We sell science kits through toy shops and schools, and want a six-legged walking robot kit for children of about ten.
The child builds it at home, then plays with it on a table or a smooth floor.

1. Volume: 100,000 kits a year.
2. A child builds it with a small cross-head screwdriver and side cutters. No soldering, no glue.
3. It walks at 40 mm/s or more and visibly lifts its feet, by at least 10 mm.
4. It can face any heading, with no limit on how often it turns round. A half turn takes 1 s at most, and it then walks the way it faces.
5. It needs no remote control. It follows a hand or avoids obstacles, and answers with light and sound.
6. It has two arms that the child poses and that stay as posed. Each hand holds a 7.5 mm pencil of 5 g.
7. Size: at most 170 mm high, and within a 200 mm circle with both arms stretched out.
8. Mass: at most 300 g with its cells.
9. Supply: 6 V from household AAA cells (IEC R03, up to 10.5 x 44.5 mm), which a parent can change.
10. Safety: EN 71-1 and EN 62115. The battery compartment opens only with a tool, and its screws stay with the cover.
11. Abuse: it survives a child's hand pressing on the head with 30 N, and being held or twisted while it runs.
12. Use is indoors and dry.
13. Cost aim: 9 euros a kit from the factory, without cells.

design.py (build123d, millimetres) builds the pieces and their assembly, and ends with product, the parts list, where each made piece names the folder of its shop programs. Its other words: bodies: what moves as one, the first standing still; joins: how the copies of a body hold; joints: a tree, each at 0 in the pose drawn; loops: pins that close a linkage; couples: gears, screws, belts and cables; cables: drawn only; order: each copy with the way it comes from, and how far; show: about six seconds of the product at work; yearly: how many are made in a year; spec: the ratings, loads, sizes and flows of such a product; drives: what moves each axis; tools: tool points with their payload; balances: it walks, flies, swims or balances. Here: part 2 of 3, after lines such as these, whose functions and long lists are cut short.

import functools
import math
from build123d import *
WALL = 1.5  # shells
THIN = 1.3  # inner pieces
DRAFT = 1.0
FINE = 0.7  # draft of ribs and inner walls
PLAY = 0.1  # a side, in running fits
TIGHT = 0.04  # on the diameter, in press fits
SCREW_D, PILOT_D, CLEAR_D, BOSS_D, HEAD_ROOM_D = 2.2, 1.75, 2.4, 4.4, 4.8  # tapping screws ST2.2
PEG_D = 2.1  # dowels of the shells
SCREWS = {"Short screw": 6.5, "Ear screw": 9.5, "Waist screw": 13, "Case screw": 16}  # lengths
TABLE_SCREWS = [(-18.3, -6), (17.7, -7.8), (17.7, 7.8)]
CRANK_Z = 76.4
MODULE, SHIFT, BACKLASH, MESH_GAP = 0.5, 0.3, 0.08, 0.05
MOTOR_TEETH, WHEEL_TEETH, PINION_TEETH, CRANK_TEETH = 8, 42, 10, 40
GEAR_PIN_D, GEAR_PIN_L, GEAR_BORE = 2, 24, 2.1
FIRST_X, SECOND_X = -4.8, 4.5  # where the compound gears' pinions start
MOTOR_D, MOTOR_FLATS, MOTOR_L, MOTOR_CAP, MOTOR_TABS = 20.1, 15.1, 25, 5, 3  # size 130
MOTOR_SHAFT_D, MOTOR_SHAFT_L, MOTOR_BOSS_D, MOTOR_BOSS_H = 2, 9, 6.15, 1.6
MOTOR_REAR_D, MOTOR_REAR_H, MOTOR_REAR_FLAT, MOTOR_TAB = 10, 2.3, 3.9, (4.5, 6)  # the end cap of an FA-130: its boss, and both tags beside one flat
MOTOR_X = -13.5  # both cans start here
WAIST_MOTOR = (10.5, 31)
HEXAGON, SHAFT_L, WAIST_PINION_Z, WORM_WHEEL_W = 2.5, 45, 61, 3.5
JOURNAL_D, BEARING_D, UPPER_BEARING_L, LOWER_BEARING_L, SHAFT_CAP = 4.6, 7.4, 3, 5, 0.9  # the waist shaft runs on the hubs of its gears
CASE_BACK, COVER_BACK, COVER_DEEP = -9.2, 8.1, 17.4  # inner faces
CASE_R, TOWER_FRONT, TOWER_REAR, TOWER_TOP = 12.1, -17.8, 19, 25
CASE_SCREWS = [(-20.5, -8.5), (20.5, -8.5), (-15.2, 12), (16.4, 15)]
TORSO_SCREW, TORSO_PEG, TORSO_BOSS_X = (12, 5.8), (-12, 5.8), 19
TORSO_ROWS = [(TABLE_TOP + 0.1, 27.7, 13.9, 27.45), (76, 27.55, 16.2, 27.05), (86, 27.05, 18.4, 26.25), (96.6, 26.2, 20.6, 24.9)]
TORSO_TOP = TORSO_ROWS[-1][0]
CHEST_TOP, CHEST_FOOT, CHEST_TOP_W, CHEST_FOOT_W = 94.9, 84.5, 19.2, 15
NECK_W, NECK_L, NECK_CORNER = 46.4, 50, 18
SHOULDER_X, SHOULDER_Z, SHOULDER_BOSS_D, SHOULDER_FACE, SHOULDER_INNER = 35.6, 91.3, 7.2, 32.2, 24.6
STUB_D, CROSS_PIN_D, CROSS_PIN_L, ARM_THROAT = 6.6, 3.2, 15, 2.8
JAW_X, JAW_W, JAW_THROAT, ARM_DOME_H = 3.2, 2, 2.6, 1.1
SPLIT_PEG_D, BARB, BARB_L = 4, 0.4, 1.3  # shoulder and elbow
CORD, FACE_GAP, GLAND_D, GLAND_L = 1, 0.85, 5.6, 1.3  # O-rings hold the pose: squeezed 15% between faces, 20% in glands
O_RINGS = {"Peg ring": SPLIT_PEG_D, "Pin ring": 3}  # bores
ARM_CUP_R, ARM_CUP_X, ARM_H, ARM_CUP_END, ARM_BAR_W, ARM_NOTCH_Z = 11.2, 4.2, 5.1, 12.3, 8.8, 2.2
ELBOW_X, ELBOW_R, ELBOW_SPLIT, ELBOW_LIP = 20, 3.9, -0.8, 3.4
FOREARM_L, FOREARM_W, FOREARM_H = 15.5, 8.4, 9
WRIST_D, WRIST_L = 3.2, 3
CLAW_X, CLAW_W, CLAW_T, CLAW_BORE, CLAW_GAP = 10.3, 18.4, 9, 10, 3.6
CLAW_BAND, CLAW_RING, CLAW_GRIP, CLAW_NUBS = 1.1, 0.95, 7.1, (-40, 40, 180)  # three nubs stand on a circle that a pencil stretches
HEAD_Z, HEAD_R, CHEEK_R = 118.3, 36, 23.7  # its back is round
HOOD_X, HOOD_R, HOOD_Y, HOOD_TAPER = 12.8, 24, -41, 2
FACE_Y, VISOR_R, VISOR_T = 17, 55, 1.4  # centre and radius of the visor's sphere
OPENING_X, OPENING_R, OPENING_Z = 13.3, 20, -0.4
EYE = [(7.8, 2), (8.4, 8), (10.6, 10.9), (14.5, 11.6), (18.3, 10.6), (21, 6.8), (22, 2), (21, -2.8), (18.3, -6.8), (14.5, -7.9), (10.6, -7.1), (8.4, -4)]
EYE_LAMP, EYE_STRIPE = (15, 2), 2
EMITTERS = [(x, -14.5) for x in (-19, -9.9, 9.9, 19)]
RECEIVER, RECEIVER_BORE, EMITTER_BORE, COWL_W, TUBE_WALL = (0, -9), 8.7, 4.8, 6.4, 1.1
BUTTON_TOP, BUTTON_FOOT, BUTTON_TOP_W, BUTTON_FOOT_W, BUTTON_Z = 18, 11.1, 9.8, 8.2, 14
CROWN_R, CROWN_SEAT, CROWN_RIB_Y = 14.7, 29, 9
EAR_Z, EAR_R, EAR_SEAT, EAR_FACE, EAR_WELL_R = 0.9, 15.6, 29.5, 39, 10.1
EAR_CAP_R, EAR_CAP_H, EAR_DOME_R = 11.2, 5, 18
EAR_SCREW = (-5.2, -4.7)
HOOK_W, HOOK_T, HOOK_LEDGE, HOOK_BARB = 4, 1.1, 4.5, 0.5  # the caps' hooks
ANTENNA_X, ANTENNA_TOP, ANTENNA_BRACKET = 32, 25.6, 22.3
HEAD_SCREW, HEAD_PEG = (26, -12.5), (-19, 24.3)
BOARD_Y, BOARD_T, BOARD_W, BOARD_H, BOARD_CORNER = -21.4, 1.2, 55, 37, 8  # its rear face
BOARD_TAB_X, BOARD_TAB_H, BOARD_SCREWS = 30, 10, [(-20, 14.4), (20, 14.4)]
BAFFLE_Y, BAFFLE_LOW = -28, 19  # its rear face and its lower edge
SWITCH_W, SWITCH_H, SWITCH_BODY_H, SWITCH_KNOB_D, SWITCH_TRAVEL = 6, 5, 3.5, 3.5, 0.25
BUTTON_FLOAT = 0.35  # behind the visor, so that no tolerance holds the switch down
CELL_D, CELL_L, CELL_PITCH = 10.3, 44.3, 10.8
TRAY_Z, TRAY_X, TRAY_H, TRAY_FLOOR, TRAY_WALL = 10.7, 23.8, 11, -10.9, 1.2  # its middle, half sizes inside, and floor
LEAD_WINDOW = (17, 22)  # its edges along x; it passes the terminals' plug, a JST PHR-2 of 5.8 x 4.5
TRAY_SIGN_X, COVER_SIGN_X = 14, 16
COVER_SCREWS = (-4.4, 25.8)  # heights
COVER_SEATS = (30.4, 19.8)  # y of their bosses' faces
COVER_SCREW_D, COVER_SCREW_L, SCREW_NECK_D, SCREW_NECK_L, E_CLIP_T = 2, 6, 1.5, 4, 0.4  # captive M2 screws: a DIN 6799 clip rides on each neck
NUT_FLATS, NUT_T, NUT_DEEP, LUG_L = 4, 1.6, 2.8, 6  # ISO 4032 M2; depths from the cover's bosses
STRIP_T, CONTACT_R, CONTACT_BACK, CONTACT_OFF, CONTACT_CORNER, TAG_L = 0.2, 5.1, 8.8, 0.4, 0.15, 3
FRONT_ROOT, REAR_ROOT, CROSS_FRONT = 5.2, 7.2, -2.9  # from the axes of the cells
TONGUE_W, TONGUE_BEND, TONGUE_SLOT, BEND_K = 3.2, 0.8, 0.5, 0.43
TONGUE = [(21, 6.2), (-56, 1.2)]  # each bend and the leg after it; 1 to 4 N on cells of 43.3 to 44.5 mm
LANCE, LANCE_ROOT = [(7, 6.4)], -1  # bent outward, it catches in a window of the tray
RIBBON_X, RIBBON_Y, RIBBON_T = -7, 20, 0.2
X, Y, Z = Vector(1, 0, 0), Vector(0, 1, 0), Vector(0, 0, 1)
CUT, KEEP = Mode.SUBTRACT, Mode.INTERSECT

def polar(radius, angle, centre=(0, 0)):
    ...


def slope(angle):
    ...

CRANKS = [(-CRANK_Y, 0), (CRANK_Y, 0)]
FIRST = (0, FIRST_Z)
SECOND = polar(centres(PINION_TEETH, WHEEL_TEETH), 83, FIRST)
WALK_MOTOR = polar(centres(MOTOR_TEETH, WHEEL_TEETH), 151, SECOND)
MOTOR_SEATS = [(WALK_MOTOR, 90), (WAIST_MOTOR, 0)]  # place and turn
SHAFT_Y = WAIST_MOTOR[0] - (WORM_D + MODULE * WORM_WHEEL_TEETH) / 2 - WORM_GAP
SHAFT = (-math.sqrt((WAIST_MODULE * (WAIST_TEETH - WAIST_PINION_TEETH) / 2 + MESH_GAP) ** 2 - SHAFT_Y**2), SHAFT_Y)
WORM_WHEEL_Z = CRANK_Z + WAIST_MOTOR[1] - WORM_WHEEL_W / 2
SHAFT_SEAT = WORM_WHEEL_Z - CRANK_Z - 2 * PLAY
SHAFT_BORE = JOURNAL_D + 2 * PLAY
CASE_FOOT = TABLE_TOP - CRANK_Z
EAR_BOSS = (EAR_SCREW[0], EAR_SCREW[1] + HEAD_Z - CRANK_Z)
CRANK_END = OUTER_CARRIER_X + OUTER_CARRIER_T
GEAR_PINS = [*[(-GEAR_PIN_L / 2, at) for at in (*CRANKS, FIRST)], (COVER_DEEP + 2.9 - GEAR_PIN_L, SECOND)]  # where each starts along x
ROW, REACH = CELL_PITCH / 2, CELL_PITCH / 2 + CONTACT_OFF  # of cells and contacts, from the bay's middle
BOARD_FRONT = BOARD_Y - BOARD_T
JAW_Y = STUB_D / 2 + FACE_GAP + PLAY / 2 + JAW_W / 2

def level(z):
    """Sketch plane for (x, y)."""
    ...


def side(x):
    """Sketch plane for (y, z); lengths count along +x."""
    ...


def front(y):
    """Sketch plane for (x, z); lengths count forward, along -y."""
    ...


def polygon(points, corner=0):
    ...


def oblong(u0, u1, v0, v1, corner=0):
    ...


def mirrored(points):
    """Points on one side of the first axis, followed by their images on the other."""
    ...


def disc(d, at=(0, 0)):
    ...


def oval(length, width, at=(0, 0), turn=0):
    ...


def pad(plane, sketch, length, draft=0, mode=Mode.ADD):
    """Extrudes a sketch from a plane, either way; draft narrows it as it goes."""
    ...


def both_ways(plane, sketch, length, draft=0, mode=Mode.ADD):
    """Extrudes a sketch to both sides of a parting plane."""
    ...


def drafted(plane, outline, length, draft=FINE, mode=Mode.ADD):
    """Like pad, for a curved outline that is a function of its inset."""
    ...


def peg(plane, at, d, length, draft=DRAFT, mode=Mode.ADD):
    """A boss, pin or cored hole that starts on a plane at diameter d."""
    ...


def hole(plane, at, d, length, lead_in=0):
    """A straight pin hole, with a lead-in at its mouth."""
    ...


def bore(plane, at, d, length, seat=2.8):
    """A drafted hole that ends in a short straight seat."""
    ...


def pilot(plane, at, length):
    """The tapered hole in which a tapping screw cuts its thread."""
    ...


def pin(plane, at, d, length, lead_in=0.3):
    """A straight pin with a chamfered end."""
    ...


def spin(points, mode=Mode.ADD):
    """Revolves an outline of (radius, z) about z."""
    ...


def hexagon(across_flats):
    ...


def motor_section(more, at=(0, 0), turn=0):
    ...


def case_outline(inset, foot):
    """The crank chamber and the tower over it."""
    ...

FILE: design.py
def motor_pockets(depth, more, mode=Mode.ADD):
    for at, turn in MOTOR_SEATS:
        pad(side(0), motor_section(more + abs(depth) * slope(FINE), at, turn), depth, FINE, mode)


def motor_window(k, x, way):
    """Passes a motor's rear boss, its two tags, and the plug on their leads."""
    at, turn = MOTOR_SEATS[k]
    with BuildSketch() as window:
        Circle(MOTOR_REAR_D / 2 + 2 * PLAY)
        add(oblong(-MOTOR_TAB[0] - 2, MOTOR_TAB[0] + 2, MOTOR_REAR_FLAT - 0.7, MOTOR_TAB[1] + 1.2, 0.8))
    with BuildPart() as room:
        pad(side(x), Pos(*at) * Rot(0, 0, turn) * window.sketch, way * (MOTOR_REAR_H + 2 * PLAY))
    return room.part


def case_room(back):
    """The chamber, less the cradles of the motors."""
    with BuildPart() as room:
        drafted(side(0), lambda inset: case_outline(inset + THIN - 0.1, CASE_FOOT - 3), back)
        for at, turn in MOTOR_SEATS:
            pad(side(back), motor_section(THIN + 0.15, at, turn), -back, FINE, CUT)
    return room.part


def case_half(back, pocket, way):
    """What both halves of the gearbox have: the chamber, open below, the motors' pockets, and bosses for the shells."""
    drafted(side(0), lambda inset: case_outline(inset, CASE_FOOT), back + way * THIN)
    motor_pockets(pocket + way * THIN, THIN)
    peg(side(0), EAR_BOSS, BOSS_D + 1, way * (EAR_SEAT - WALL))
    add(case_room(back), mode=CUT)
    for at in CASE_SCREWS:
        peg(side(back), at, BOSS_D + 0.3, -back)
    for at in (TORSO_SCREW, TORSO_PEG):
        peg(side(back), at, BOSS_D + 0.2, way * TORSO_BOSS_X - back)
        pilot(side(way * TORSO_BOSS_X), at, -way * 7)
    hole(side(way * TORSO_BOSS_X), TORSO_PEG, PEG_D + PLAY, -way * 3.4, 0.25)
    peg(side(0), EAR_BOSS, 2.8, way * 18, mode=CUT)
    pilot(side(way * (EAR_SEAT - WALL)), EAR_BOSS, -way * 8)
    for x, y in TABLE_SCREWS:
        if x * way > 0:
            pad(side(back), oblong(y - BOSS_D / 2, y + BOSS_D / 2, CASE_FOOT, CASE_FOOT + 7), x + way * 2.1 - back, FINE)
            hole(level(CASE_FOOT), (x, y), PILOT_D, 6)
    motor_pockets(pocket, PLAY / 2, CUT)


def make_gear_case():
    """The right half of the gearbox, open to +x; z = 0 at the cranks."""
    end, half = MOTOR_X - THIN, BEARING_D / 2
    with BuildPart() as case:
        case_half(CASE_BACK, MOTOR_X, -1)
        for at in (*CRANKS, FIRST):
            peg(side(CASE_BACK), at, BOSS_D, -4)
        peg(side(CASE_BACK), FIRST, BOSS_D, FIRST_X - 2 * PLAY - CASE_BACK)
        peg(side(CASE_BACK), SECOND, BOSS_D + 0.3, SECOND_X - 2 * PLAY - CASE_BACK)
        for (start, at), mouth in zip(GEAR_PINS, (CASE_BACK, CASE_BACK, FIRST_X, SECOND_X)):
            bore(side(mouth), at, GEAR_PIN_D + 0.02, start - mouth, 2.5)
        for at in CASE_SCREWS:
            pilot(side(0), at, -7.6)
        # upper bearing of the waist shaft, on a web between the cradles
        pad(side(0), oblong(-1.4, 2, TOWER_TOP - 0.8, SHAFT_SEAT + 0.3), end + 0.3, FINE)
        motor_pockets(MOTOR_X, PLAY / 2, CUT)
        pad(side(end + 0.3), oblong(SHAFT[1] - half, SHAFT[1] + half, SHAFT_SEAT - UPPER_BEARING_L, SHAFT_SEAT), SHAFT[0] - half - end - 0.3, FINE)
        hole(level(SHAFT_SEAT), SHAFT, SHAFT_BORE, -UPPER_BEARING_L - PLAY, 0.3)
        add(wheel_notch(), mode=CUT)
        hole(side(MOTOR_X), WAIST_MOTOR, MOTOR_BOSS_D + 2 * PLAY, -THIN)
        add(motor_window(0, MOTOR_X, -1), mode=CUT)
    return case.part


def gear_cups(more, depth, mode=Mode.ADD):
    """Room in the cover for the second compound gear and the motor pinion."""
    peg(side(0), SECOND, MODULE * (WHEEL_TEETH + 3.5) + 2 * more, depth, mode=mode)
    peg(side(0), WALK_MOTOR, MOTOR_BOSS_D + 0.7 + 2 * more, depth, mode=mode)


def wheel_notch():
    """The way down for the worm wheel."""
    with BuildPart() as notch:
        pad(side(MOTOR_X), oblong(SHAFT[1] - 3, SHAFT[1] + 3, SHAFT_SEAT, 45), -THIN - 0.1)
    return notch.part


def make_gear_cover():
    """The left half of the gearbox, open to -x; z = 0 at the cranks."""
    pocket = MOTOR_X + MOTOR_L + PLAY
    with BuildPart() as cover:
        with BuildPart(mode=Mode.PRIVATE) as cups:
            gear_cups(THIN, COVER_DEEP + THIN)
            split(bisect_by=side(COVER_BACK))
        case_half(COVER_BACK, pocket, 1)
        add(cups.part)
        for at in (*CRANKS, FIRST):
            peg(side(COVER_BACK), at, BOSS_D, 5.2)
        peg(side(COVER_DEEP), SECOND, BOSS_D, 4)
        for y, _ in CRANKS:  # ribs that keep cranks and carriers together
            way = math.copysign(1, y)
            for rib in (oblong(y + way * 1.6, y + way * (CASE_R - 0.6), -0.65, 0.65), oblong(y + way * 0.3, y + way * 1.6, CASE_FOOT + 0.6, -1.6)):
                pad(side(COVER_BACK), rib, CRANK_END + PLAY - COVER_BACK, FINE)
        motor_pockets(pocket, PLAY / 2, CUT)
        gear_cups(0, COVER_DEEP, CUT)
        for at in (*CRANKS, FIRST):
            bore(side(COVER_BACK), at, GEAR_PIN_D + 0.02, GEAR_PIN_L / 2 + 0.2 - COVER_BACK)
        hole(side(COVER_DEEP), SECOND, GEAR_PIN_D + 0.02, 3.1)
        hole(side(COVER_DEEP), WALK_MOTOR, MOTOR_SHAFT_D + 0.8, THIN)
        for at in CASE_SCREWS:
            peg(side(COVER_BACK + THIN), at, CLEAR_D + 0.25, -COVER_BACK - THIN, mode=CUT)
        add(motor_window(1, pocket, 1), mode=CUT)
    return cover.part


# Torso


@functools.cache
def torso_form(inset, whole=False):
    """The barrel with its flatter chest; the half at +x unless whole. An inset form runs out below."""
    with BuildPart() as form:
        for k, (z, radius, crease, chest) in enumerate(TORSO_ROWS):
            z += {0: -inset, len(TORSO_ROWS) - 1: 0.3 - inset}.get(k, 0)
            x, y = crease * (1 - inset / radius), -math.sqrt(radius**2 - crease**2) * (1 - inset / radius)
            with BuildSketch(level(z)):
                with BuildLine():
                    ThreePointArc((-x, y), (0, inset - chest), (x, y))
                    ThreePointArc((x, y), (0, radius - inset), (-x, y))
                make_face()
        loft()
        fall = 40 * slope(FINE)  # the top falls away from the seam, for draft
        both_ways(front(0), polygon([(-40, TORSO_TOP - inset - fall), (0, TORSO_TOP - inset), (40, TORSO_TOP - inset - fall), (0, TORSO_TOP + 9)]), 40, mode=CUT)
        if not whole:
            split(bisect_by=Plane.YZ)
            fillet([edge for edge in form.faces().sort_by(Axis.Z)[-1].edges() if edge.center().X > 1], 1.1)
    return form.part


def peaked(corners, peak):
    """An outline that is even about the seam and highest and lowest there, so that the shells leave their moulds; corners run down its left."""
    (top_x, top), (foot_x, foot) = corners[0], corners[-1]
    return polygon([(0, top + top_x * slope(peak)), *[(-x, y) for x, y in corners], (0, foot - foot_x * slope(peak)), *corners[::-1]])


def chest_outline(more):
    with BuildSketch() as outline:
        add(peaked([(CHEST_TOP_W / 2 + more, CHEST_TOP + min(more, 0)), (CHEST_FOOT_W / 2 + more, CHEST_FOOT - more)], FINE))
        fillet(outline.vertices().group_by(Axis.Y)[1], 1.6 + more)
    return outline.sketch


def neck_outline(inset):
    with BuildSketch() as outline:
        add(peaked([(NECK_W / 2 - inset, NECK_L / 2 - inset - 0.2), (NECK_W / 2 - inset, inset + 0.2 - NECK_L / 2)], FINE))
        fillet([v for v in outline.vertices() if abs(v.X) > 1], NECK_CORNER - inset)
    return outline.sketch


def torso_opening():
    with BuildPart() as opening:
        pad(level(TORSO_TOP - 3), neck_outline(WALL), 40)
        add(Pos(0, 0, 3) * torso_form(WALL, True), mode=KEEP)
    return opening.part


def make_left_torso():
    """z = 0 at the floor. It is screwed to the gearbox."""
    screw, dowel = ((y, CRANK_Z + z) for y, z in (TORSO_SCREW, TORSO_PEG))
    with BuildPart() as room:
        add(torso_form(WALL, True))
        peg(side(30), screw, HEAD_ROOM_D + 2.8, TORSO_BOSS_X - 30, mode=CUT)
        peg(side(30), dowel, BOSS_D - 0.6, TORSO_BOSS_X + PLAY - 30, mode=CUT)
        peg(side(30), (0, SHOULDER_Z), SHOULDER_BOSS_D, SHOULDER_INNER - 30, mode=CUT)
    with BuildPart() as torso:
        add(torso_form(0))
        add(room.part, mode=CUT)
        add(torso_opening(), mode=CUT)
        pad(front(-15), chest_outline(0), 20, mode=CUT)
        both_ways(front(0), polygon([(SHOULDER_INNER, TORSO_TOP + 0.3), (SHOULDER_INNER + 4.5, TORSO_TOP - 4.8), (SHOULDER_INNER + 4.5, TORSO_TOP + 0.3)]), 15, mode=CUT)  # facet over the shoulder
        peg(side(SHOULDER_INNER + 1), (0, SHOULDER_Z), SHOULDER_BOSS_D + 0.1, SHOULDER_FACE - SHOULDER_INNER - 1)
        peg(side(SHOULDER_FACE), (0, SHOULDER_Z), SPLIT_PEG_D + 0.45, SHOULDER_INNER - SHOULDER_FACE, mode=CUT)
        peg(side(SHOULDER_FACE), (0, SHOULDER_Z), GLAND_D, -GLAND_L, mode=CUT)
        peg(side(30), screw, HEAD_ROOM_D + 0.2, TORSO_BOSS_X + THIN - 30, mode=CUT)
        hole(side(TORSO_BOSS_X), screw, CLEAR_D, THIN)
        pin(side(TORSO_BOSS_X + PLAY), dowel, PEG_D, -3)
    return torso.part


def make_right_torso():
    with BuildPart() as torso:
        add(mirror(make_left_torso(), Plane.YZ, mode=Mode.PRIVATE))
    return torso.part


def make_chest_plate():
    """z = 0 at the floor. Its flange lies behind both shells, and two ribs stand on the gearbox."""
    with BuildPart() as flange:
        add(torso_form(WALL + PLAY, True))
        pad(front(-15), chest_outline(1.2), 20, mode=KEEP)
    with BuildPart() as plate:
        add(torso_form(0, True))
        pad(front(-15), chest_outline(-PLAY), 20, mode=KEEP)
        add(flange.part)
        add(torso_form(WALL + 1.2, True), mode=CUT)
        pad(level(CHEST_TOP - 1.2), oblong(-15, 15, -21.5, -14), 2, mode=CUT)  # room for the neck
        for x in (-5, 5):
            pad(front(-24), oblong(x - 0.65, x + 0.65, 87.5, 92), -24 - TOWER_FRONT + PLAY, FINE)
    return plate.part


# Head


def stadium(x, radius, z=0):
    """The face's outline, peaked a little at the seam so that it leaves the mould."""
    peak = radius + x * slope(FINE + 0.2)
    with BuildSketch() as outline:
        with BuildLine():
            for way in (-1, 1):
                Line((0, z + peak), (way * x, z + radius))
                ThreePointArc((way * x, z + radius), (way * (x + radius), z), (way * x, z - radius))
                Line((way * x, z - radius), (0, z - peak))
        make_face()
    return outline.sketch


def face_ball(radius):
    with BuildPart() as ball:
        with Locations((0, FACE_Y, 0)):
            Sphere(radius, rotation=(0, 0, 90))
    return ball.part


def dome(radius):
    with BuildPart() as ball:
        Sphere(radius, rotation=(0, 0, 180))
    return ball.part


@functools.cache
def head_form(inset):
    """A dome over round cheeks, with the hood of the face in front and a short neck below."""
    radius, cheek = HEAD_R - inset, CHEEK_R - inset
    with BuildPart() as hood:
        for y in (HOOD_Y, 0):
            with BuildSketch(front(y)):
                add(stadium(HOOD_X, HOOD_R - inset - (y - HOOD_Y) * slope(HOOD_TAPER)))
        loft(ruled=True)
        add(face_ball(VISOR_R + PLAY + WALL - inset), mode=KEEP)
        if not inset:
            fillet(hood.faces().filter_by(GeomType.SPHERE)[0].outer_wire().edges(), 0.7)
    with BuildPart() as form:
        with BuildSketch(Plane((0, 0, 0), -X, Y)):
            with BuildLine():
                ThreePointArc((0, radius), polar(radius, 45), (radius, 0))
                ThreePointArc((radius, 0), polar(cheek, -45, (radius - cheek, 0)), (radius - cheek, -cheek))
                Polyline((radius - cheek, -cheek), (0, -cheek), (0, radius))
            make_face()
        revolve(axis=Axis.Z)
        add(hood.part)
        pad(level(-15), neck_outline(inset), TORSO_TOP - HEAD_Z + 14.5 - 2 * inset)
    return form.part


def hatch_outline(more):
    """The battery hatch, with a lobe for each screw."""
    x, low, high, lobe = TRAY_X + 0.6 + more, TRAY_Z - TRAY_H - 0.5 - more, TRAY_Z + TRAY_H + 0.5 + more, 3.9 + more
    half = [(lobe - 1.2, COVER_SCREWS[0] - lobe), (lobe + 1.4, low - 0.3), (x, low), (x, high), (lobe + 1.4, high + 0.3), (lobe - 1.2, COVER_SCREWS[1] + lobe)]
    return polygon(half + [(-u, v) for u, v in half[::-1]], 1 + more)


def head_floor(rise, way):
    """All under a face of the head's floor, which slopes from the seam."""
    z = TORSO_TOP + 2 * PLAY - HEAD_Z + rise
    return polygon([(-40, -45), (40, -45), (40, z + way * 40 * slope(FINE)), (0, z), (-40, z + way * 40 * slope(FINE))])


def torso_room(more):
    """The recess under the head, behind the chin, in which the torso ends."""
    radius, _, chest = (size + 2 * PLAY + more for size in TORSO_ROWS[-1][1:])
    with BuildPart() as recess:
        with BuildSketch(level(-18)):
            Circle(radius + 0.6)
            with Locations((0, 30 - chest - 0.3)):
                Circle(30, mode=KEEP)
            add(oblong(-30, 30, 0, 32))
        extrude(amount=-24)
        both_ways(front(0), head_floor(more, -1), 40, mode=KEEP)
    return recess.part


def head_openings(more=0):
    """Face, crown, hatch and neck."""
    with BuildPart() as openings:
        pad(front(-20), stadium(OPENING_X, OPENING_R + more, OPENING_Z), 60)
        add(face_ball(VISOR_R - 1), mode=CUT)
        peg(level(CROWN_SEAT + 1), (0, 0), 2 * (CROWN_R + PLAY + more), 50, 0)
        pad(front(12), hatch_outline(more), -60)
        add(torso_room(more))
        pad(level(-17), neck_outline(WALL - more), -9)
    return openings.part


@functools.cache
def head_shell():
    """The half at +x, without what tells left from right."""
    seat, ear = EAR_SEAT - WALL, (0, EAR_Z)
    with BuildPart() as room:
        add(head_form(WALL))
        pad(Plane((0, -27.2, 0), (*polar(1, FINE), 0), (*polar(1, FINE - 90), 0)), head_floor(1.2, 1), -60, mode=CUT)
        peg(side(40), ear, 2 * (EAR_R + WALL + 0.5), seat - 40, mode=CUT)
        # seat for the board's tab, stops for the tray, ledges for the crown
        tab = BOARD_TAB_H / 2 + PLAY
        pad(side(36), oblong(BOARD_Y + 0.02, BOARD_Y + 1.5, -tab - 1.4, tab + 1.4), BOARD_W / 2 - 1.5 - 36, 0.5, CUT)
        for z in (tab, -tab - 1.4):
            pad(side(36), oblong(BOARD_FRONT - 0.3, BOARD_Y + 1, z, z + 1.4), BOARD_W / 2 + 0.3 - 36, 0.5, CUT)
        pad(side(36), oblong(BOARD_FRONT - 0.3, BOARD_Y + 1, -tab - 1, tab + 1), BOARD_TAB_X + PLAY - 36, 0.5, CUT)
        floor = TRAY_FLOOR - TRAY_WALL - PLAY / 2
        pad(side(34), oblong(floor - 1.4, floor, TRAY_Z - 2.5, TRAY_Z + 2.5), TRAY_X - 1.5 - 34, 0.5, CUT)
        under = TRAY_Z - TRAY_H - TRAY_WALL - 0.25
        pad(side(34), oblong(0, 12, under - 1.4, under), TRAY_X - 1.5 - 34, 0.5, CUT)
        pad(side(34), oblong(-5, 5, TRAY_Z - 6, TRAY_Z - 4.6), TRAY_X + TRAY_WALL + 0.3 - 34, 0.5, CUT)
        for y in (-CROWN_RIB_Y, CROWN_RIB_Y):
            pad(side(24), oblong(y - 0.75, y + 0.75, CROWN_SEAT - 3, CROWN_SEAT), -15, FINE, CUT)
        peg(side(24), HEAD_PEG, BOSS_D + 0.9, -24, mode=CUT)
        peg(side(seat), EAR_SCREW, BOSS_D + 2.8, -2, mode=CUT)  # cup for the gearbox's boss
    with BuildPart() as shell:
        add(head_form(0))
        split(bisect_by=Plane.YZ)
        add(room.part, mode=CUT)
        add(head_openings(), mode=CUT)
        peg(side(40), ear, 2 * (EAR_R + 0.5), EAR_SEAT - 40, mode=CUT)
        hole(side(seat), EAR_SCREW, CLEAR_D, WALL)
        hole(side(seat - 2), EAR_SCREW, BOSS_D + 3 * PLAY, 2, 0.4)
    return shell.part


def head_boss(d):
    """A boss from the seam to the back of the head."""
    with BuildPart() as boss:
        peg(side(26), HEAD_SCREW, d, -26)
        add(head_form(WALL / 2), mode=KEEP)
    return boss.part


def make_left_head():
    with BuildPart() as bracket:  # behind the antenna
        pad(side(26), oblong(-2, 2, EAR_Z + EAR_R + 0.7, ANTENNA_BRACKET), ANTENNA_X - PLAY - 26, DRAFT)
        add(dome(HEAD_R - WALL / 2), mode=CUT)
    with BuildPart() as shell:
        add(head_shell())
        add(bracket.part)
        add(head_boss(HEAD_ROOM_D + 3.4))
        peg(side(26), HEAD_SCREW, HEAD_ROOM_D + 0.6, THIN - 26, mode=CUT)
        hole(side(0), HEAD_SCREW, CLEAR_D, THIN)
        bore(side(0), HEAD_PEG, PEG_D + PLAY, 12)
    return shell.part


def make_right_head():
    with BuildPart() as half:
        add(head_shell())
        add(head_boss(BOSS_D + 0.9))
        pilot(side(0), HEAD_SCREW, 7)
        pin(side(0), HEAD_PEG, PEG_D, -3)
        stop = WORM_WHEEL_Z + WORM_WHEEL_W + 0.4 - HEAD_Z
        pad(side(EAR_SEAT - 1), oblong(SHAFT_Y - 2, SHAFT_Y + 2, stop, stop + THIN), -SHAFT[0] - EAR_SEAT, FINE)  # stop over the worm wheel
    with BuildPart() as shell:
        add(mirror(half.part, Plane.YZ, mode=Mode.PRIVATE))
    return shell.part


def eye(way, more=0):
    centre = Vector(EYE_LAMP)
    points = [Vector(p) + (Vector(p) - centre).normalized() * more for p in EYE]
    with BuildSketch() as outline:
        with BuildLine():
            Spline(*[(way * p.X, p.Y) for p in points[::-way]], periodic=True)
        make_face()
    return outline.sketch


def button_outline(more):
    top, foot = BUTTON_TOP_W / 2 + more, BUTTON_FOOT_W / 2 + more
    with BuildSketch() as outline:
        add(polygon([(-top, BUTTON_TOP + more), (-foot, BUTTON_FOOT - more), (foot, BUTTON_FOOT - more), (top, BUTTON_TOP + more)]))
        fillet(outline.vertices().group_by(Axis.Y)[0], 2 + more)
    return outline.sketch


def on_visor(x, z, radius=VISOR_R):
    return x, FACE_Y - math.sqrt(radius**2 - x**2 - z**2), z


def make_visor():
    """Passes infrared; a dimple lies over each emitter. The board is screwed to its two bosses, and holds the face together."""
    outline = lambda more: oval(2 * (OPENING_X + OPENING_R + more), 2 * (OPENING_R + more), (0, OPENING_Z))
    with BuildPart() as groove:  # round its rim
        pad(front(-20), outline(-0.1) - outline(-0.9), 25)
        add(face_ball(VISOR_R - 0.35), mode=CUT)
    with BuildPart() as bosses:
        for at in BOARD_SCREWS:
            peg(front(BOARD_FRONT - 11), at, BOSS_D + 0.2, -11, 0.5)
        add(face_ball(VISOR_R - VISOR_T / 2), mode=KEEP)
    with BuildPart() as visor:
        add(face_ball(VISOR_R))
        pad(front(-20), outline(1), 25, mode=KEEP)
        add(face_ball(VISOR_R - VISOR_T), mode=CUT)
        add(groove.part, mode=CUT)
        for window in (eye(-1, PLAY), eye(1, PLAY), button_outline(1.5 * PLAY)):
            pad(front(-20), window, 25, mode=CUT)
        for x, z in EMITTERS:
            out = (Vector(on_visor(x, z)) - Y * FACE_Y).normalized()
            with Locations(Vector(on_visor(x, z)) + out * 5.7):
                Sphere(6, mode=CUT)
        add(bosses.part)
        for at in BOARD_SCREWS:
            pilot(front(BOARD_FRONT), at, 7.2)
    return visor.part


def make_eye_diffuser():
    """Two ribbed lenses, flush in the visor, on one backing."""
    back = VISOR_R - VISOR_T - PLAY / 2
    with BuildPart() as lenses:
        for way in (-1, 1):
            pad(front(-25), eye(way), 16)
        add(face_ball(VISOR_R), mode=KEEP)
    with BuildPart() as stripes:
        for k in range(-4, 5):
            z = EYE_LAMP[1] + k * EYE_STRIPE
            pad(front(-25), oblong(-24, 24, z - 0.25, z + 0.25), 16)
        add(face_ball(VISOR_R - 0.25), mode=CUT)
    with BuildPart() as diffuser:
        for way in (-1, 1):
            pad(front(-25), eye(way, 1.2), 16)
        pad(front(-25), oblong(-10, 10, EYE_LAMP[1] - 2, EYE_LAMP[1] + 2), 16)
        add(face_ball(back), mode=KEEP)
        add(lenses.part)
        add(face_ball(back - 1.1), mode=CUT)
        add(stripes.part, mode=CUT)
    return diffuser.part


def make_button():
    """Its flange lies behind the visor, its stem on the switch."""
    back = VISOR_R - VISOR_T - BUTTON_FLOAT
    with BuildPart() as flange:
        pad(front(-25), button_outline(0.9), 16)
        add(face_ball(back), mode=KEEP)
    with BuildPart() as button:
        pad(front(-25), button_outline(0), 16)
        add(face_ball(VISOR_R + 0.1), mode=KEEP)
        add(flange.part)
        add(face_ball(back - 1), mode=CUT)
        peg(front(-35), (0, BUTTON_Z), 3, -35 - BOARD_FRONT + SWITCH_H)
    return button.part


def make_light_baffle():
    """Walls the receiver off from the emitters, all the way from board to visor. It also holds the lenses and guides the button"""
    face, reach, long = BAFFLE_Y - THIN, BAFFLE_Y - BOARD_FRONT, 9
    (outer, low), (inner, _) = EMITTERS[-1], EMITTERS[-2]
    cowl = lambda way, width: oval(outer - inner + width, width, (way * (outer + inner) / 2, low))
    with BuildPart() as eye_tubes:
        for way in (-1, 1):
            pad(front(face), oval(21.6, 15.8, (way * EYE_LAMP[0], EYE_LAMP[1]), 90), long, DRAFT)
            pad(front(face - long), oval(19.2, 13.4, (way * EYE_LAMP[0], EYE_LAMP[1]), 90), -long, DRAFT, CUT)
        add(face_ball(VISOR_R - VISOR_T - 1.1 - PLAY), mode=KEEP)
    with BuildPart() as baffle:
        pad(front(BAFFLE_Y), oblong(-23.6, 23.6, -BAFFLE_LOW, 18, 3.6), THIN)
        add(eye_tubes.part)
        for way in (-1, 1):  # a cowl over each pair of emitters
            pad(front(face), cowl(way, COWL_W + 2 * TUBE_WALL), long, 0.5)
            pad(front(face - long), cowl(way, COWL_W), -long, 0.5, CUT)
        peg(front(face), RECEIVER, RECEIVER_BORE + 2 * TUBE_WALL + 0.2, long, 0.5)
        peg(front(face - long), RECEIVER, RECEIVER_BORE + 0.1, -long - THIN / 2, 0.5, CUT)
        tubes = [(RECEIVER, RECEIVER_BORE), *[(at, EMITTER_BORE) for at in EMITTERS], *[(at, BOSS_D + 0.4) for at in BOARD_SCREWS]]
        for at, d in tubes:  # these stand on the board; two are sleeves for the visor's bosses
            peg(front(BAFFLE_Y), at, d + 2 * TUBE_WALL - 0.1, reach, 0.5)
            peg(front(BOARD_FRONT), at, d, THIN - reach, 0.5, CUT)
        for way in (-1, 1):
            hole(front(BAFFLE_Y), (way * EYE_LAMP[0], EYE_LAMP[1]), 6, THIN)
        hole(front(BAFFLE_Y), (0, BUTTON_Z), 3.2, THIN)
        add(face_ball(VISOR_R - VISOR_T - PLAY / 5), mode=KEEP)
    return baffle.part


def board_outline():
    with BuildSketch() as outline:
        RectangleRounded(BOARD_W, BOARD_H, BOARD_CORNER)
        Rectangle(2 * BOARD_TAB_X, BOARD_TAB_H)
        fillet([v for v in outline.vertices() if abs(v.Y) < BOARD_TAB_H], 1)
    return outline.sketch


def make_board():
    """Its top side looks forward"""
    with BuildPart() as board:
        pad(level(0), board_outline(), BOARD_T)
        for at in BOARD_SCREWS:
            hole(level(0), at, CLEAR_D, BOARD_T)
    return board.part


def make_crown():
    """The slot lets the sound out."""
    with BuildPart() as inside:
        peg(level(CROWN_SEAT - 1), (0, 0), 2 * (CROWN_R - THIN), 9)
        add(dome(HEAD_R - WALL), mode=KEEP)
    with BuildPart() as crown:
        peg(level(CROWN_SEAT + 0.05), (0, 0), 2 * CROWN_R, 8)
        add(dome(HEAD_R), mode=KEEP)
        peg(level(CROWN_SEAT + 0.05), (0, 0), 2 * CROWN_R + 3.2, 1.2, 0)  # flange
        add(inside.part, mode=CUT)
        for x in (-13, 13):  # feet between the shells' ledges keep it from turning
            for y in (1.6 - CROWN_RIB_Y, CROWN_RIB_Y - 1.6):
                peg(level(CROWN_SEAT + 0.05), (x, y), 1.5, -1.6, 0)
        pad(level(CROWN_SEAT), polygon([(6.5, -8.5), (5, -8.8), (-2.4, -1.4), (-0.6, 0.6), (-6.5, 8.5), (-5, 8.8), (2.4, 1.4), (0.6, -0.6)]), 9, mode=CUT)
    return crown.part


def ear_windows():
    """The cap's hooks catch in these"""
    with BuildPart() as windows:
        for way in (-1, 1):
            pad(level(0), oblong(way * (EAR_WELL_R - 0.7), way * (EAR_WELL_R + 1.6), -HOOK_W / 2 - 0.3, HOOK_W / 2 + 0.3), HOOK_LEDGE, DRAFT)
    return windows.part


def ear_drum(way):
    """Along z, from its seat in the head; way * y is up."""
    high = EAR_FACE - EAR_SEAT
    with BuildPart() as drum:
        spin([(0, 0), (EAR_WELL_R + 1.2, 0), (EAR_WELL_R + 1.3, high - WALL), (EAR_R - WALL - 0.05, high - WALL), (EAR_R - WALL + 0.1, 0), (EAR_R + 0.1, 0),
              (EAR_R - 0.05, high), (EAR_WELL_R + 0.1, high), (EAR_WELL_R, THIN), (0, THIN)])
        fillet(drum.edges().filter_by(GeomType.CIRCLE).group_by(Axis.Z)[-1].sort_by(SortBy.RADIUS)[-1], 0.9)
        hole(level(0), (EAR_SCREW[0], way * (EAR_SCREW[1] - EAR_Z)), CLEAR_D, THIN)
        add(ear_windows(), mode=CUT)
    return drum.part


def make_right_ear():
    return ear_drum(-1)


def make_left_ear():
    """The antenna is moulded on its drum."""
    foot, top, back = EAR_R - 1, ANTENNA_TOP - EAR_Z, ANTENNA_X - EAR_SEAT
    with BuildPart() as ear:
        pad(level(back), polygon([(-3.6, foot), (3.6, foot), (1.8, top), (-1.8, top)]), 4, DRAFT)
        both_ways(side(0), polygon([(foot, back + 4), (top, back + 1.9), (top, 12), (foot, 12)]), 5, mode=CUT)
        pad(level(back), polygon([(-1.6, foot + 2), (1.6, foot + 2), (0.9, top - 3.5), (-0.9, top - 3.5)]), 1.4, DRAFT, CUT)  # cored
        add(ear_drum(1))
    return ear.part


def make_ear_cap():
    """Along z, from the drum's face. It hides the screw; its two ramped hooks let it be prised off."""
    pilot_r, ledge = EAR_WELL_R - 0.05, HOOK_LEDGE - EAR_FACE + EAR_SEAT
    inside = pilot_r - HOOK_T
    with BuildPart() as hooks:
        spin([(inside - 0.1, -1), (pilot_r, -1), (pilot_r, ledge), (pilot_r + HOOK_BARB, ledge - HOOK_BARB), (pilot_r - 0.3, ledge - 1.8), (inside, ledge - 1.8)])
        pad(level(0), oblong(-12, 12, -HOOK_W / 2, HOOK_W / 2), -8, DRAFT, KEEP)
    with BuildPart() as cap:
        with BuildSketch(Plane.XZ):
            with BuildLine():
                centre = (0, EAR_CAP_H - EAR_DOME_R)
                outer = CenterArc(centre, EAR_DOME_R, 90, -math.degrees(math.asin((EAR_CAP_R - 0.1) / EAR_DOME_R)))
                inner = CenterArc(centre, EAR_DOME_R - WALL, 90, -math.degrees(math.asin((inside - 0.2) / (EAR_DOME_R - WALL))))
                Polyline(outer @ 1, (EAR_CAP_R, 0), (pilot_r, 0), (pilot_r, -1), (inside - 0.1, -1), inner @ 1)
                Line(inner @ 0, outer @ 0)
            make_face()
        revolve(axis=Axis.Z)
        add(hooks.part)
    return cap.part

# Battery bay


def bay(more):
    """The cells' room, open to the rear; its upper front corner follows the cell."""
    flare, floor, top = 46 * slope(0.5), TRAY_FLOOR - more, TRAY_Z + TRAY_H + more
    with BuildPart() as room:
        pad(front(floor + 46), oblong(-TRAY_X - more - flare, TRAY_X + more + flare, 2 * TRAY_Z - top - flare, top + flare), 46, 0.5)
        with BuildSketch(Plane.YZ):
            add(oblong(floor - 1, -ROW, TRAY_Z + ROW, top + 1))
            with Locations((-ROW, TRAY_Z + ROW)):
                Circle(CELL_D / 2 + 0.42 + more, mode=CUT)
        extrude(amount=30, both=True, mode=CUT)
    return room.part


def pole_signs(way, x):
    """A plus and a minus for each of two cells; way is +1 if the upper one has its plus at +x."""
    with BuildSketch() as signs:
        for row in (-1, 1):
            with Locations((-x, TRAY_Z + 3.2 * row), (x, TRAY_Z + 3.2 * row)):
                Rectangle(4, 1)
            with Locations((x * row * way, TRAY_Z + 3.2 * row)):
                Rectangle(1, 4)
    return signs.sketch


def side_pockets(long):
    """A slot for each nut and a window for the cross bridge's lance, all open toward +x."""
    half = (NUT_FLATS - TIGHT) / 2
    with BuildPart() as pockets:
        for z, y in zip(COVER_SCREWS, COVER_SEATS):
            slot = mirrored([(-half / math.cos(math.radians(30)), 0), (-half * slope(30), half), (2.2, half), (3.2, half + 0.2), (long, half + 0.2)])
            pad(front(y - NUT_DEEP), polygon([(x, z + v) for x, v in slot]), NUT_T + PLAY)
        tip = ROW + LANCE_ROOT + flat_length(LANCE)
        pad(side(TRAY_X - 0.2), oblong(ROW + LANCE_ROOT + 0.5, tip + 0.2, TRAY_Z - TONGUE_W / 2 - 0.4, TRAY_Z + TONGUE_W / 2 + 0.4), long - TRAY_X + 0.2)
    return pockets.part


def make_battery_tray():
    """About the head's centre. The contacts slide in behind lips at both ends, until their barbs catch."""
    lip, back, slot = TRAY_X - STRIP_T - 0.15, ROW + CONTACT_BACK, 1.1
    with BuildPart() as room:
        add(bay(0))
        for way in (-1, 1):
            for z in (TRAY_Z - TRAY_H - 0.4, TRAY_Z + TRAY_H + 0.4):
                pad(front(TRAY_FLOOR), oblong(way * (lip - 1.1), way * lip, z - 1.5, z + 1.5), TRAY_FLOOR - back, 0.5, CUT)
            end = back if way < 0 else ROW + CROSS_FRONT - 2 * PLAY  # a T between the rows; at +x it ends where the cross bridge begins
            pad(front(TRAY_FLOOR), oblong(way * (lip - 1.1), way * lip, TRAY_Z - 1.7, TRAY_Z + 1.7), TRAY_FLOOR - end, 0.5, CUT)
            pad(front(TRAY_FLOOR), oblong(way * (lip - 0.5), way * (TRAY_X + 1), TRAY_Z - 0.65, TRAY_Z + 0.65), TRAY_FLOOR - end, 0.5, CUT)
    with BuildPart() as tray:
        add(bay(TRAY_WALL))
        for z, y in zip(COVER_SCREWS, COVER_SEATS):
            pad(front(y - E_CLIP_T), oblong(-3.4, 3.4, *sorted((z + math.copysign(3.1, z), z - math.copysign(3.6, z)))), LUG_L - E_CLIP_T, FINE)
            hole(front(y - E_CLIP_T), (0, z), CLEAR_D, LUG_L)
        add(dome(HEAD_R - WALL - 1.5 * PLAY), mode=KEEP)
        add(room.part, mode=CUT)
        for z, y in zip(COVER_SCREWS, COVER_SEATS):  # notches for the cover's bosses
            pad(front(y + 8), oblong(-4, 4, z - 5, z + 5), 8 + E_CLIP_T, DRAFT, CUT)
        for start, end in ((1 - TRAY_X, -TRAY_X), (LEAD_WINDOW[0], TRAY_X)):  # slots for the barbed tags; the terminals' open into the window, for their leads
            for z in (TRAY_Z - REACH, TRAY_Z + REACH):
                pad(front(TRAY_FLOOR + 1), oblong(start, end, z - slot, z + slot), 3, mode=CUT)
        pad(front(TRAY_FLOOR + 1), oblong(*LEAD_WINDOW, TRAY_Z - REACH, TRAY_Z + REACH), 3, mode=CUT)
        add(side_pockets(TRAY_X + 3), mode=CUT)
        pad(front(TRAY_FLOOR), pole_signs(1, TRAY_SIGN_X), 0.3, mode=CUT)
        pad(front(RIBBON_Y + 8), oblong(RIBBON_X - 0.6, RIBBON_X + 0.6, TRAY_Z + TRAY_H - 1, TRAY_Z + TRAY_H + 3), 8, DRAFT, CUT)  # notch for the ribbon's knot
    return tray.part


def make_battery_cover():
    """About the head's centre. Its ribs keep the cells in, and its signs are for the rear pair."""
    with BuildPart() as signs:
        pad(front(20), pole_signs(-1, COVER_SIGN_X), -15)
        add(dome(HEAD_R - WALL - 0.4), mode=CUT)
    with BuildPart() as room:
        add(dome(HEAD_R - WALL))
        add(signs.part, mode=CUT)
        for x, end in ((11, ROW + CELL_D / 2), (TRAY_X - 0.55, ROW + CONTACT_BACK)):
            for way in (-1, 1):
                deep = (36 if x < 20 else 28) - end - 2 * PLAY
                pad(front(end + 2 * PLAY + deep), oblong(way * x - 0.7, way * x + 0.7, TRAY_Z - 8, TRAY_Z + 8), deep, 0.5, CUT)
        for z, y in zip(COVER_SCREWS, COVER_SEATS):
            peg(front(y + 8), (0, z), HEAD_ROOM_D + 2.2, 8, mode=CUT)
    with BuildPart() as cover:
        add(dome(HEAD_R))
        pad(front(10), hatch_outline(-1.5 * PLAY), -30, mode=KEEP)
        add(room.part, mode=CUT)
        for z, y in zip(COVER_SCREWS, COVER_SEATS):
            peg(front(y + 9), (0, z), HEAD_ROOM_D, 9 - THIN, mode=CUT)
            hole(front(y), (0, z), CLEAR_D, -THIN)
    return cover.part


def contact_blank(kind):
    """The corners of a contact's flat outline, and the roots of its tongues; x points to the hatch."""
    nose = [(-0.8, CONTACT_R), (-4, 3.3), (-CONTACT_R, 1.6)]
    tail = lambda x, half: [(x, half - 2.6), (x - 2.6, half)]
    floor = TRAY_FLOOR - TRAY_WALL + ROW - PLAY  # a barbed tag passes the tray's floor; a terminal's is longer, for its lead
    tag = lambda length: [(-CONTACT_R, 1), (floor, 1), (floor, 1.45), (floor - 1.3, 1), (floor - length, 1)]
    if kind == "cross":
        return mirrored([*tail(CONTACT_BACK, REACH + CONTACT_R), (CROSS_FRONT, REACH + CONTACT_R)]), [(REAR_ROOT, -REACH), (REAR_ROOT, REACH)]
    if kind == "long":
        return mirrored([*tail(CONTACT_BACK + CELL_PITCH, CONTACT_R), *nose, *tag(1.9)]), [(FRONT_ROOT, 0), (CELL_PITCH + REAR_ROOT, 0)]
    return mirrored([(FRONT_ROOT + 1.7, CONTACT_R), *nose, *tag(TAG_L)]), [(FRONT_ROOT, 0)]


def allowance(angle):
    return math.radians(abs(angle)) * (TONGUE_BEND + BEND_K * STRIP_T)


def flat_length(bends):
    return sum(allowance(angle) + leg for angle, leg in bends)


def tongue_slot(x, y, bends=TONGUE, way=-1):
    """The corners of the U that frees a tongue, which points that way along x."""
    root, tip, half = x - way * 0.3, x + way * flat_length(bends), TONGUE_W / 2
    return [(u, y + v) for u, v in mirrored([(tip + way * TONGUE_SLOT, half + TONGUE_SLOT), (root, half + TONGUE_SLOT), (root, half), (tip, half)])]


def tongue_section(x, bends=TONGUE):
    """A cell's tongue rises to a crest and falls again, so that the cell slides over it both ways."""
    with BuildSketch() as section:
        with BuildLine():
            ends = []
            for z in (0, STRIP_T):
                point, heading = (x, z), 180
                for angle, leg in bends:
                    radius = TONGUE_BEND + (STRIP_T - z if angle > 0 else z)
                    to_centre = heading - math.copysign(90, angle)
                    centre = polar(radius, to_centre, point)
                    middle, end = (polar(radius, to_centre + 180 - share * angle, centre) for share in (0.5, 1))
                    ThreePointArc(point, middle, end)
                    heading -= angle
                    point = polar(leg, heading, end)
                    Line(end, point)
                ends.append(point)
            Line((x, 0), (x, STRIP_T))
            Line(*ends)
        make_face()
    return section.sketch


def contact(kind):
    """Spring tongues are cut free of the plate and bent toward the cells."""
    corners, tongues = contact_blank(kind)
    half = (TONGUE_W + TONGUE_SLOT) / 2
    with BuildPart() as plate:
        pad(level(0), polygon(corners, CONTACT_CORNER), STRIP_T)
        for x, y in tongues:
            pad(level(0), polygon(tongue_slot(x, y), CONTACT_CORNER), STRIP_T, mode=CUT)
            pad(level(0), oblong(x - flat_length(TONGUE) - 0.2, x, y - half, y + half), STRIP_T, mode=CUT)
            both_ways(front(y), tongue_section(x), TONGUE_W / 2)
        if kind == "cross":
            pad(level(0), polygon(tongue_slot(LANCE_ROOT, 0, LANCE, 1), CONTACT_CORNER), STRIP_T, mode=CUT)
            pad(level(0), oblong(LANCE_ROOT, LANCE_ROOT + flat_length(LANCE) + 0.2, -half, half), STRIP_T, mode=CUT)
            both_ways(front(0), Pos(LANCE_ROOT, STRIP_T) * Rot(0, 0, 180) * tongue_section(0, LANCE), TONGUE_W / 2)
    return plate.part


def make_long_bridge():
    return contact("long")


def make_cross_bridge():
    return contact("cross")


def make_terminal():
    return contact("terminal")


# Arms


def stub_core():
    """The stub's tapered hollow"""
    with BuildPart() as core:
        peg(side(16), (0, 0), 2.7, SHOULDER_INNER - SHOULDER_X - 18)
    return core.part


def split_peg(length, slot):
    """Along z: two prongs, whose narrow barbs on x begin at that length"""
    radius, tip = SPLIT_PEG_D / 2, length + BARB_L
    with BuildPart() as barbs:
        spin([(0, length), (radius + BARB, length), (radius + BARB, length + 0.3), (radius - 0.4, tip), (0, tip)])
        pad(level(length), oblong(-4, 4, -1.2, 1.2), BARB_L, mode=KEEP)
    with BuildPart() as prongs:
        pin(level(0), (0, 0), SPLIT_PEG_D, tip)
        add(barbs.part)
        pad(level(tip), oblong(-0.8, 0.8, -3, 3), -slot, DRAFT, CUT)
    return prongs.part


def clip_throat():
    """The way into the wrist's clip from +v, and the slit beyond the pin that lets the jaws open."""
    half = [(0.6, THIN - FOREARM_H / 2), (0.65, 0), (ARM_THROAT / 2, 0), (ARM_THROAT / 2, 1.3), (2.6, 5.5)]
    return polygon(half + [(-u, v) for u, v in half[::-1]])


def make_shoulder_stub():
    """Along x, about its cross pin. The split peg snaps into the torso."""
    face = SHOULDER_FACE + PLAY - SHOULDER_X
    with BuildPart() as stub:
        with BuildSketch():
            with BuildLine():
                ThreePointArc((STUB_D / 2, 0), polar(STUB_D / 2, 45), (0, STUB_D / 2))
                Polyline((0, STUB_D / 2), (face, STUB_D / 2), (face, 0), (STUB_D / 2, 0))
            make_face()
        revolve(axis=Axis.X)
        add(Plane((face, 0, 0), Y, -X) * split_peg(SHOULDER_FACE - SHOULDER_INNER + 2 * PLAY, 6.5))
        for way in (-1, 1):
            peg(front(0), (0, 0), CROSS_PIN_D + 2 * CORD, way * (STUB_D / 2 + PLAY), 0)  # seat of an O-ring
            pin(front(0), (0, 0), CROSS_PIN_D, way * CROSS_PIN_L / 2)
        add(stub_core(), mode=CUT)
    return stub.part


def arm_cup(inset):
    with BuildSketch() as cup:
        with Locations((ARM_CUP_X, 0)):
            Circle(ARM_CUP_R - inset)
        add(polygon(mirrored([(-12, 14), (4.2 - 1.3 * inset, 14), (ARM_CUP_END - inset, 4.4 - 0.4 * inset)])), mode=KEEP)
    return cup.sketch


def arm_notch():
    """The cup's rim is cut down where the shoulder passes."""
    half = SHOULDER_BOSS_D / 2 + 0.3
    with BuildPart() as notch:
        with BuildSketch(side(-10)):
            with Locations((0, ARM_NOTCH_Z)):
                Circle(half)
            add(polygon([(-half, ARM_NOTCH_Z), (half, ARM_NOTCH_Z), (half + 0.2, 9), (-half - 0.2, 9)]))
        extrude(amount=6)
    return notch.part


def arm_channel(inset):
    """The hollow bar from the cup to the elbow."""
    with BuildSketch() as channel:
        with Locations((ARM_CUP_END, 0)):
            Circle(ARM_BAR_W / 2 - inset)
        add(oblong(ARM_CUP_END, 30, -9, 9), mode=CUT)
        add(oblong(ARM_CUP_END, ELBOW_X - FOREARM_W / 2 - 0.25 - inset, inset - ARM_BAR_W / 2, ARM_BAR_W / 2 - inset))
    return channel.sketch


def make_upper_arm():
    """Along x from the cross pin; the cup opens to +z. Each end of that pin lies on a saddle, under two jaws."""
    top, floor = level(ARM_H), THIN - ARM_H
    seat_r, dome_r = (CROSS_PIN_D + PLAY) / 2, ARM_CUP_END - ARM_CUP_X - 0.3
    ball_r = (dome_r**2 + ARM_DOME_H**2) / (2 * ARM_DOME_H)
    with BuildPart() as back:
        with Locations((ARM_CUP_X, 0, ball_r - ARM_H - ARM_DOME_H)):
            Sphere(ball_r, rotation=(90, 0, 90))
        split(bisect_by=level(-ARM_H), keep=Keep.BOTTOM)
    with BuildPart() as rib:  # bowed across the channel
        peg(level(floor), (ARM_CUP_END + 3.4, 0), 10.2, ARM_H - floor, FINE)
        peg(top, (ARM_CUP_END + 3.4, 0), 8, floor - ARM_H, FINE, CUT)
        pad(level(floor), oblong(0, ARM_CUP_END + 3, -3.6, 3.6), ARM_H - floor, mode=KEEP)
    with BuildPart() as arm:
        pad(top, arm_cup(0), -2 * ARM_H, DRAFT)
        add(back.part)
        pad(top, arm_cup(THIN), floor - ARM_H, DRAFT, CUT)
        pad(level(floor), oblong(5.1, 6.5, -10.1, 10.1), 2 * ARM_H - THIN - 0.5, FINE)
        drafted(level(floor), arm_channel, ARM_H - floor)
        pad(top, oblong(ARM_CUP_END - 0.6, ELBOW_X - FOREARM_W / 2 - 0.25, -ARM_BAR_W / 2, ARM_BAR_W / 2), -2 * ARM_H, DRAFT)
        pad(top, polygon(mirrored([(ELBOW_X - 5, 3.3), (ELBOW_X - 1.5, 2.2)])), -4, DRAFT)
        peg(top, (ELBOW_X, 0), 2 * ELBOW_R, ELBOW_SPLIT + PLAY - ARM_H, DRAFT)
        drafted(top, lambda inset: arm_channel(1.1 + inset), floor - ARM_H, mode=CUT)
        add(rib.part)
        hole(top, (ELBOW_X, 0), SPLIT_PEG_D + 2 * PLAY, ELBOW_SPLIT - ARM_H)
        hole(top, (ELBOW_X, 0), SPLIT_PEG_D + 2 * BARB + 0.4, ELBOW_LIP - ARM_H)
        hole(level(ELBOW_SPLIT + PLAY), (ELBOW_X, 0), GLAND_D, GLAND_L)
        for way in (-1, 1):
            y, half = way * JAW_Y, JAW_W / 2
            pad(level(floor), oblong(-JAW_X, JAW_X, y - half, y + half), 2.2 - floor, FINE)
            pad(level(floor), oblong(-0.7, 0.7, y + way * half, way * (CROSS_PIN_L / 2 + 0.1)), -1 - floor)
            pad(level(-7), oblong(-seat_r - 0.1, seat_r + 0.1, y - half - 0.1, y + half + 0.1), 7, FINE, CUT)  # the mould forms the jaws through it
            pad(front(0), disc(2 * seat_r), -way * (CROSS_PIN_L / 2 + 0.15), mode=CUT)
            both_ways(front(y), polygon([(u, v) for v, u in mirrored([(0, JAW_THROAT / 2), (1.3, JAW_THROAT / 2), (2.3, 1.9)])]), half + 0.1, mode=CUT)
        add(arm_notch(), mode=CUT)
    return arm.part


def wrist_seat():
    """The clip in the forearm's end wall, open to its back."""
    with BuildPart() as seat:
        pad(side(FOREARM_L + 1), disc(WRIST_D + PLAY), -WRIST_L - 2)
        pad(Plane((FOREARM_L + 1, 0, 0), -Y, X), clip_throat(), -WRIST_L - 2)
    return seat.part


def make_forearm():
    """Along x from the elbow; the split peg snaps into the upper arm's ring."""
    back, half = level(-FOREARM_H / 2), FOREARM_W / 2
    with BuildPart() as forearm:
        peg(back, (0, 0), FOREARM_W, FOREARM_H / 2 + ELBOW_SPLIT, DRAFT)
        pad(back, oblong(0, FOREARM_L, -half, half), FOREARM_H, DRAFT)
        with BuildSketch(level(FOREARM_H / 2)) as relief:
            Circle(ELBOW_R + 0.35)
            add(polygon(mirrored([(-5, 6), (6.6, 6), (5.2, half), (2.8, 2.9)])))
        extrude(relief.sketch, amount=ELBOW_SPLIT - FOREARM_H / 2, taper=DRAFT, mode=CUT)
        neck = ELBOW_LIP + PLAY - ELBOW_SPLIT
        add(level(ELBOW_SPLIT) * split_peg(neck, neck + BARB_L))
        peg(back, (0, 0), FOREARM_W - 2 * WALL, FOREARM_H / 2 + ELBOW_SPLIT - WALL, DRAFT, CUT)
        pad(back, oblong(5.6, FOREARM_L - WRIST_L + PLAY, THIN - half, half - THIN), FOREARM_H - THIN, FINE, CUT)
        add(wrist_seat(), mode=CUT)
    return forearm.part


def claw_outline(inset):
    half = CLAW_W / 2 - inset
    corners = [(inset - CLAW_X, 3.8 - 0.4 * inset), (0.4 * inset - 5.2, half), (3.6 - 0.4 * inset, half), (9.2 - 0.6 * inset, 5 - 0.8 * inset), (10.4 - inset, 1 - 0.2 * inset)]
    with BuildSketch() as outline:
        add(polygon([(CLAW_X + u, v) for u, v in mirrored(corners)]))
        fillet(outline.vertices().filter_by(lambda v: v.X < CLAW_X), 5 - inset)
    return outline.sketch


def claw_gap(inset):
    """The crescent between band and ring, which runs on into both fingers."""
    finger = CLAW_GAP / 2 + CLAW_BAND + inset
    with BuildSketch() as gap:
        add(claw_outline(CLAW_BAND + inset))
        add(oblong(CLAW_X, 30, -finger, finger), mode=CUT)
        add(disc(CLAW_BORE + 2 * (CLAW_RING + inset), (CLAW_X, 0)), mode=CUT)
    return gap.sketch


def claw_mouth(inset):
    with BuildSketch() as mouth:
        add(disc(CLAW_BORE - 2 * inset, (CLAW_X, 0)))
        add(oblong(CLAW_X, CLAW_X + 12, inset - CLAW_GAP / 2, CLAW_GAP / 2 - inset))
    return mouth.sketch


def make_claw():
    """Along x from the wrist: an outer band, and a springy inner ring whose three nubs grip a pencil of 7.5 mm."""
    with BuildPart() as claw:
        for way in (-1, 1):
            drafted(level(0), claw_outline, way * CLAW_T / 2, DRAFT)
            for room in (claw_gap, claw_mouth):
                drafted(level(way * CLAW_T / 2), room, -way * CLAW_T / 2, DRAFT, CUT)
        for angle in CLAW_NUBS:
            nub = Plane((CLAW_X, 0, 0), x_dir=polar(1, angle), z_dir=Z)
            both_ways(nub, polygon(mirrored([(CLAW_GRIP / 2, 0.35), (CLAW_BORE / 2 + 0.4, 0.9)]), 0.3), 2.8)
        peg(side(0.6), (0, 0), WRIST_D, -WRIST_L - 1.6, 0)
        peg(side(PLAY / 2 - WRIST_L - FACE_GAP), (0, 0), WRIST_D + 2 * CORD, -1.4, 0)  # collar behind the O-ring
    return claw.part


# Bought parts


def make_motor():
    """The can's front is on z = 0, the shaft points to +z."""
    with BuildPart() as motor:
        pad(level(0), motor_section(0), MOTOR_CAP - MOTOR_L)
        fillet(motor.faces().sort_by(Axis.Z)[-1].edges(), 0.9)
        pad(level(MOTOR_CAP - MOTOR_L), motor_section(-0.5), -MOTOR_CAP)
        peg(level(0), (0, 0), MOTOR_BOSS_D, MOTOR_BOSS_H, 0)
        hole(level(MOTOR_BOSS_H), (0, 0), MOTOR_SHAFT_D + 0.04, -2 * MOTOR_BOSS_H - 1)
        pad(level(-MOTOR_L), disc(MOTOR_REAR_D) & oblong(-6, 6, -6, MOTOR_REAR_FLAT), -MOTOR_REAR_H)
        for x in (-MOTOR_TAB[0], MOTOR_TAB[0]):
            pad(level(-MOTOR_L), oblong(x - 0.9, x + 0.9, MOTOR_TAB[1] - 0.2, MOTOR_TAB[1] + 0.2), -MOTOR_TABS)
    return motor.part


def make_motor_shaft():
    """Its end has a straight knurl, 2.2 over the crests, that bites into pinion or worm; drawn plain"""
    with BuildPart() as shaft:
        pin(level(-MOTOR_BOSS_H - 0.9), (0, 0), MOTOR_SHAFT_D, MOTOR_SHAFT_L + MOTOR_BOSS_H + 0.9, 0.2)
    return shaft.part


def make_gear_pin():
    with BuildPart() as dowel:
        peg(level(0), (0, 0), GEAR_PIN_D, GEAR_PIN_L, 0)
        chamfer(dowel.edges().filter_by(GeomType.CIRCLE), 0.2)
    return dowel.part


def tapping_screw(length, washer=0):
    lift = 0.5 if washer else 0
    with BuildPart() as screw:
        seat = [(washer / 2, 0), (washer / 2, lift), (2.1, lift)] if washer else [(2.1, 0)]
        spin([(0, -length), (0.2, -length), (SCREW_D / 2, 1.76 - length), (SCREW_D / 2, 0), *seat, (2.1, lift + 1.06), (1.4, lift + 1.83), (0, lift + 1.83)])
        for turn in (0, 90):
            pad(level(lift + 1.83), oval(2.3, 0.5, turn=turn), -1, mode=CUT)
    return screw.part


def make_short_screw():
    return tapping_screw(SCREWS["Short screw"])


def make_ear_screw():
    return tapping_screw(SCREWS["Ear screw"])


def make_waist_screw():
    return tapping_screw(SCREWS["Waist screw"])


def make_case_screw():
    return tapping_screw(SCREWS["Case screw"])


def make_washer_screw():
    return tapping_screw(SCREWS["Short screw"], 7)


def make_cover_screw():
    with BuildPart() as screw:
        neck, thread = SCREW_NECK_D / 2, COVER_SCREW_D / 2
        spin([(0, -COVER_SCREW_L), (thread - 0.25, -COVER_SCREW_L), (thread, 0.25 - COVER_SCREW_L), (thread, -SCREW_NECK_L), (neck, -SCREW_NECK_L), (neck, 0),
              (2, 0), (2, 0.7), (1.2, 1.6), (0, 1.6)])
        for turn in (0, 90):
            pad(level(1.6), oval(2.1, 0.5, turn=turn), -1, mode=CUT)
    return screw.part


def make_e_clip():
    with BuildPart() as clip:
        pad(level(0), disc(4) - disc(SCREW_NECK_D) - oblong(0, 3, -0.64, 0.64), E_CLIP_T)
    return clip.part


def make_cover_nut():
    with BuildPart() as nut:
        pad(level(0), hexagon(NUT_FLATS), NUT_T)
        spin([(0, 0), (NUT_FLATS / 2, 0), (3, NUT_T / 2), (NUT_FLATS / 2, NUT_T), (0, NUT_T)], KEEP)
        hole(level(0), (0, 0), COVER_SCREW_D, NUT_T)
    return nut.part


def o_ring(bore_d):
    with BuildPart() as ring:
        Torus((bore_d + CORD) / 2, CORD / 2)
    return ring.part


def make_peg_ring():
    return o_ring(O_RINGS["Peg ring"])


def make_pin_ring():
    return o_ring(O_RINGS["Pin ring"])


def make_cell():
    with BuildPart() as cell:
        peg(level(0), (0, 0), CELL_D, CELL_L - 1.2, 0)
        chamfer(cell.edges().filter_by(GeomType.CIRCLE), 0.4)
        peg(level(CELL_L - 1.2), (0, 0), 3.7, 1.2, 0)
    return cell.part


def make_switch():
    with BuildPart() as body:
        pad(level(0), oblong(-SWITCH_W / 2, SWITCH_W / 2, -SWITCH_W / 2, SWITCH_W / 2), SWITCH_BODY_H)
        hole(level(SWITCH_BODY_H), (0, 0), SWITCH_KNOB_D + 2 * PLAY, -0.8 - SWITCH_TRAVEL)
        for y in (-2.25, 2.25):
            pad(level(0), oblong(-4.5, 4.5, y - 0.35, y + 0.35), 0.3)
    return body.part


def make_switch_knob():
    with BuildPart() as knob:
        pin(level(SWITCH_BODY_H - 0.8), (0, 0), SWITCH_KNOB_D, SWITCH_H - SWITCH_BODY_H + 0.8, 0.15)
    return knob.part
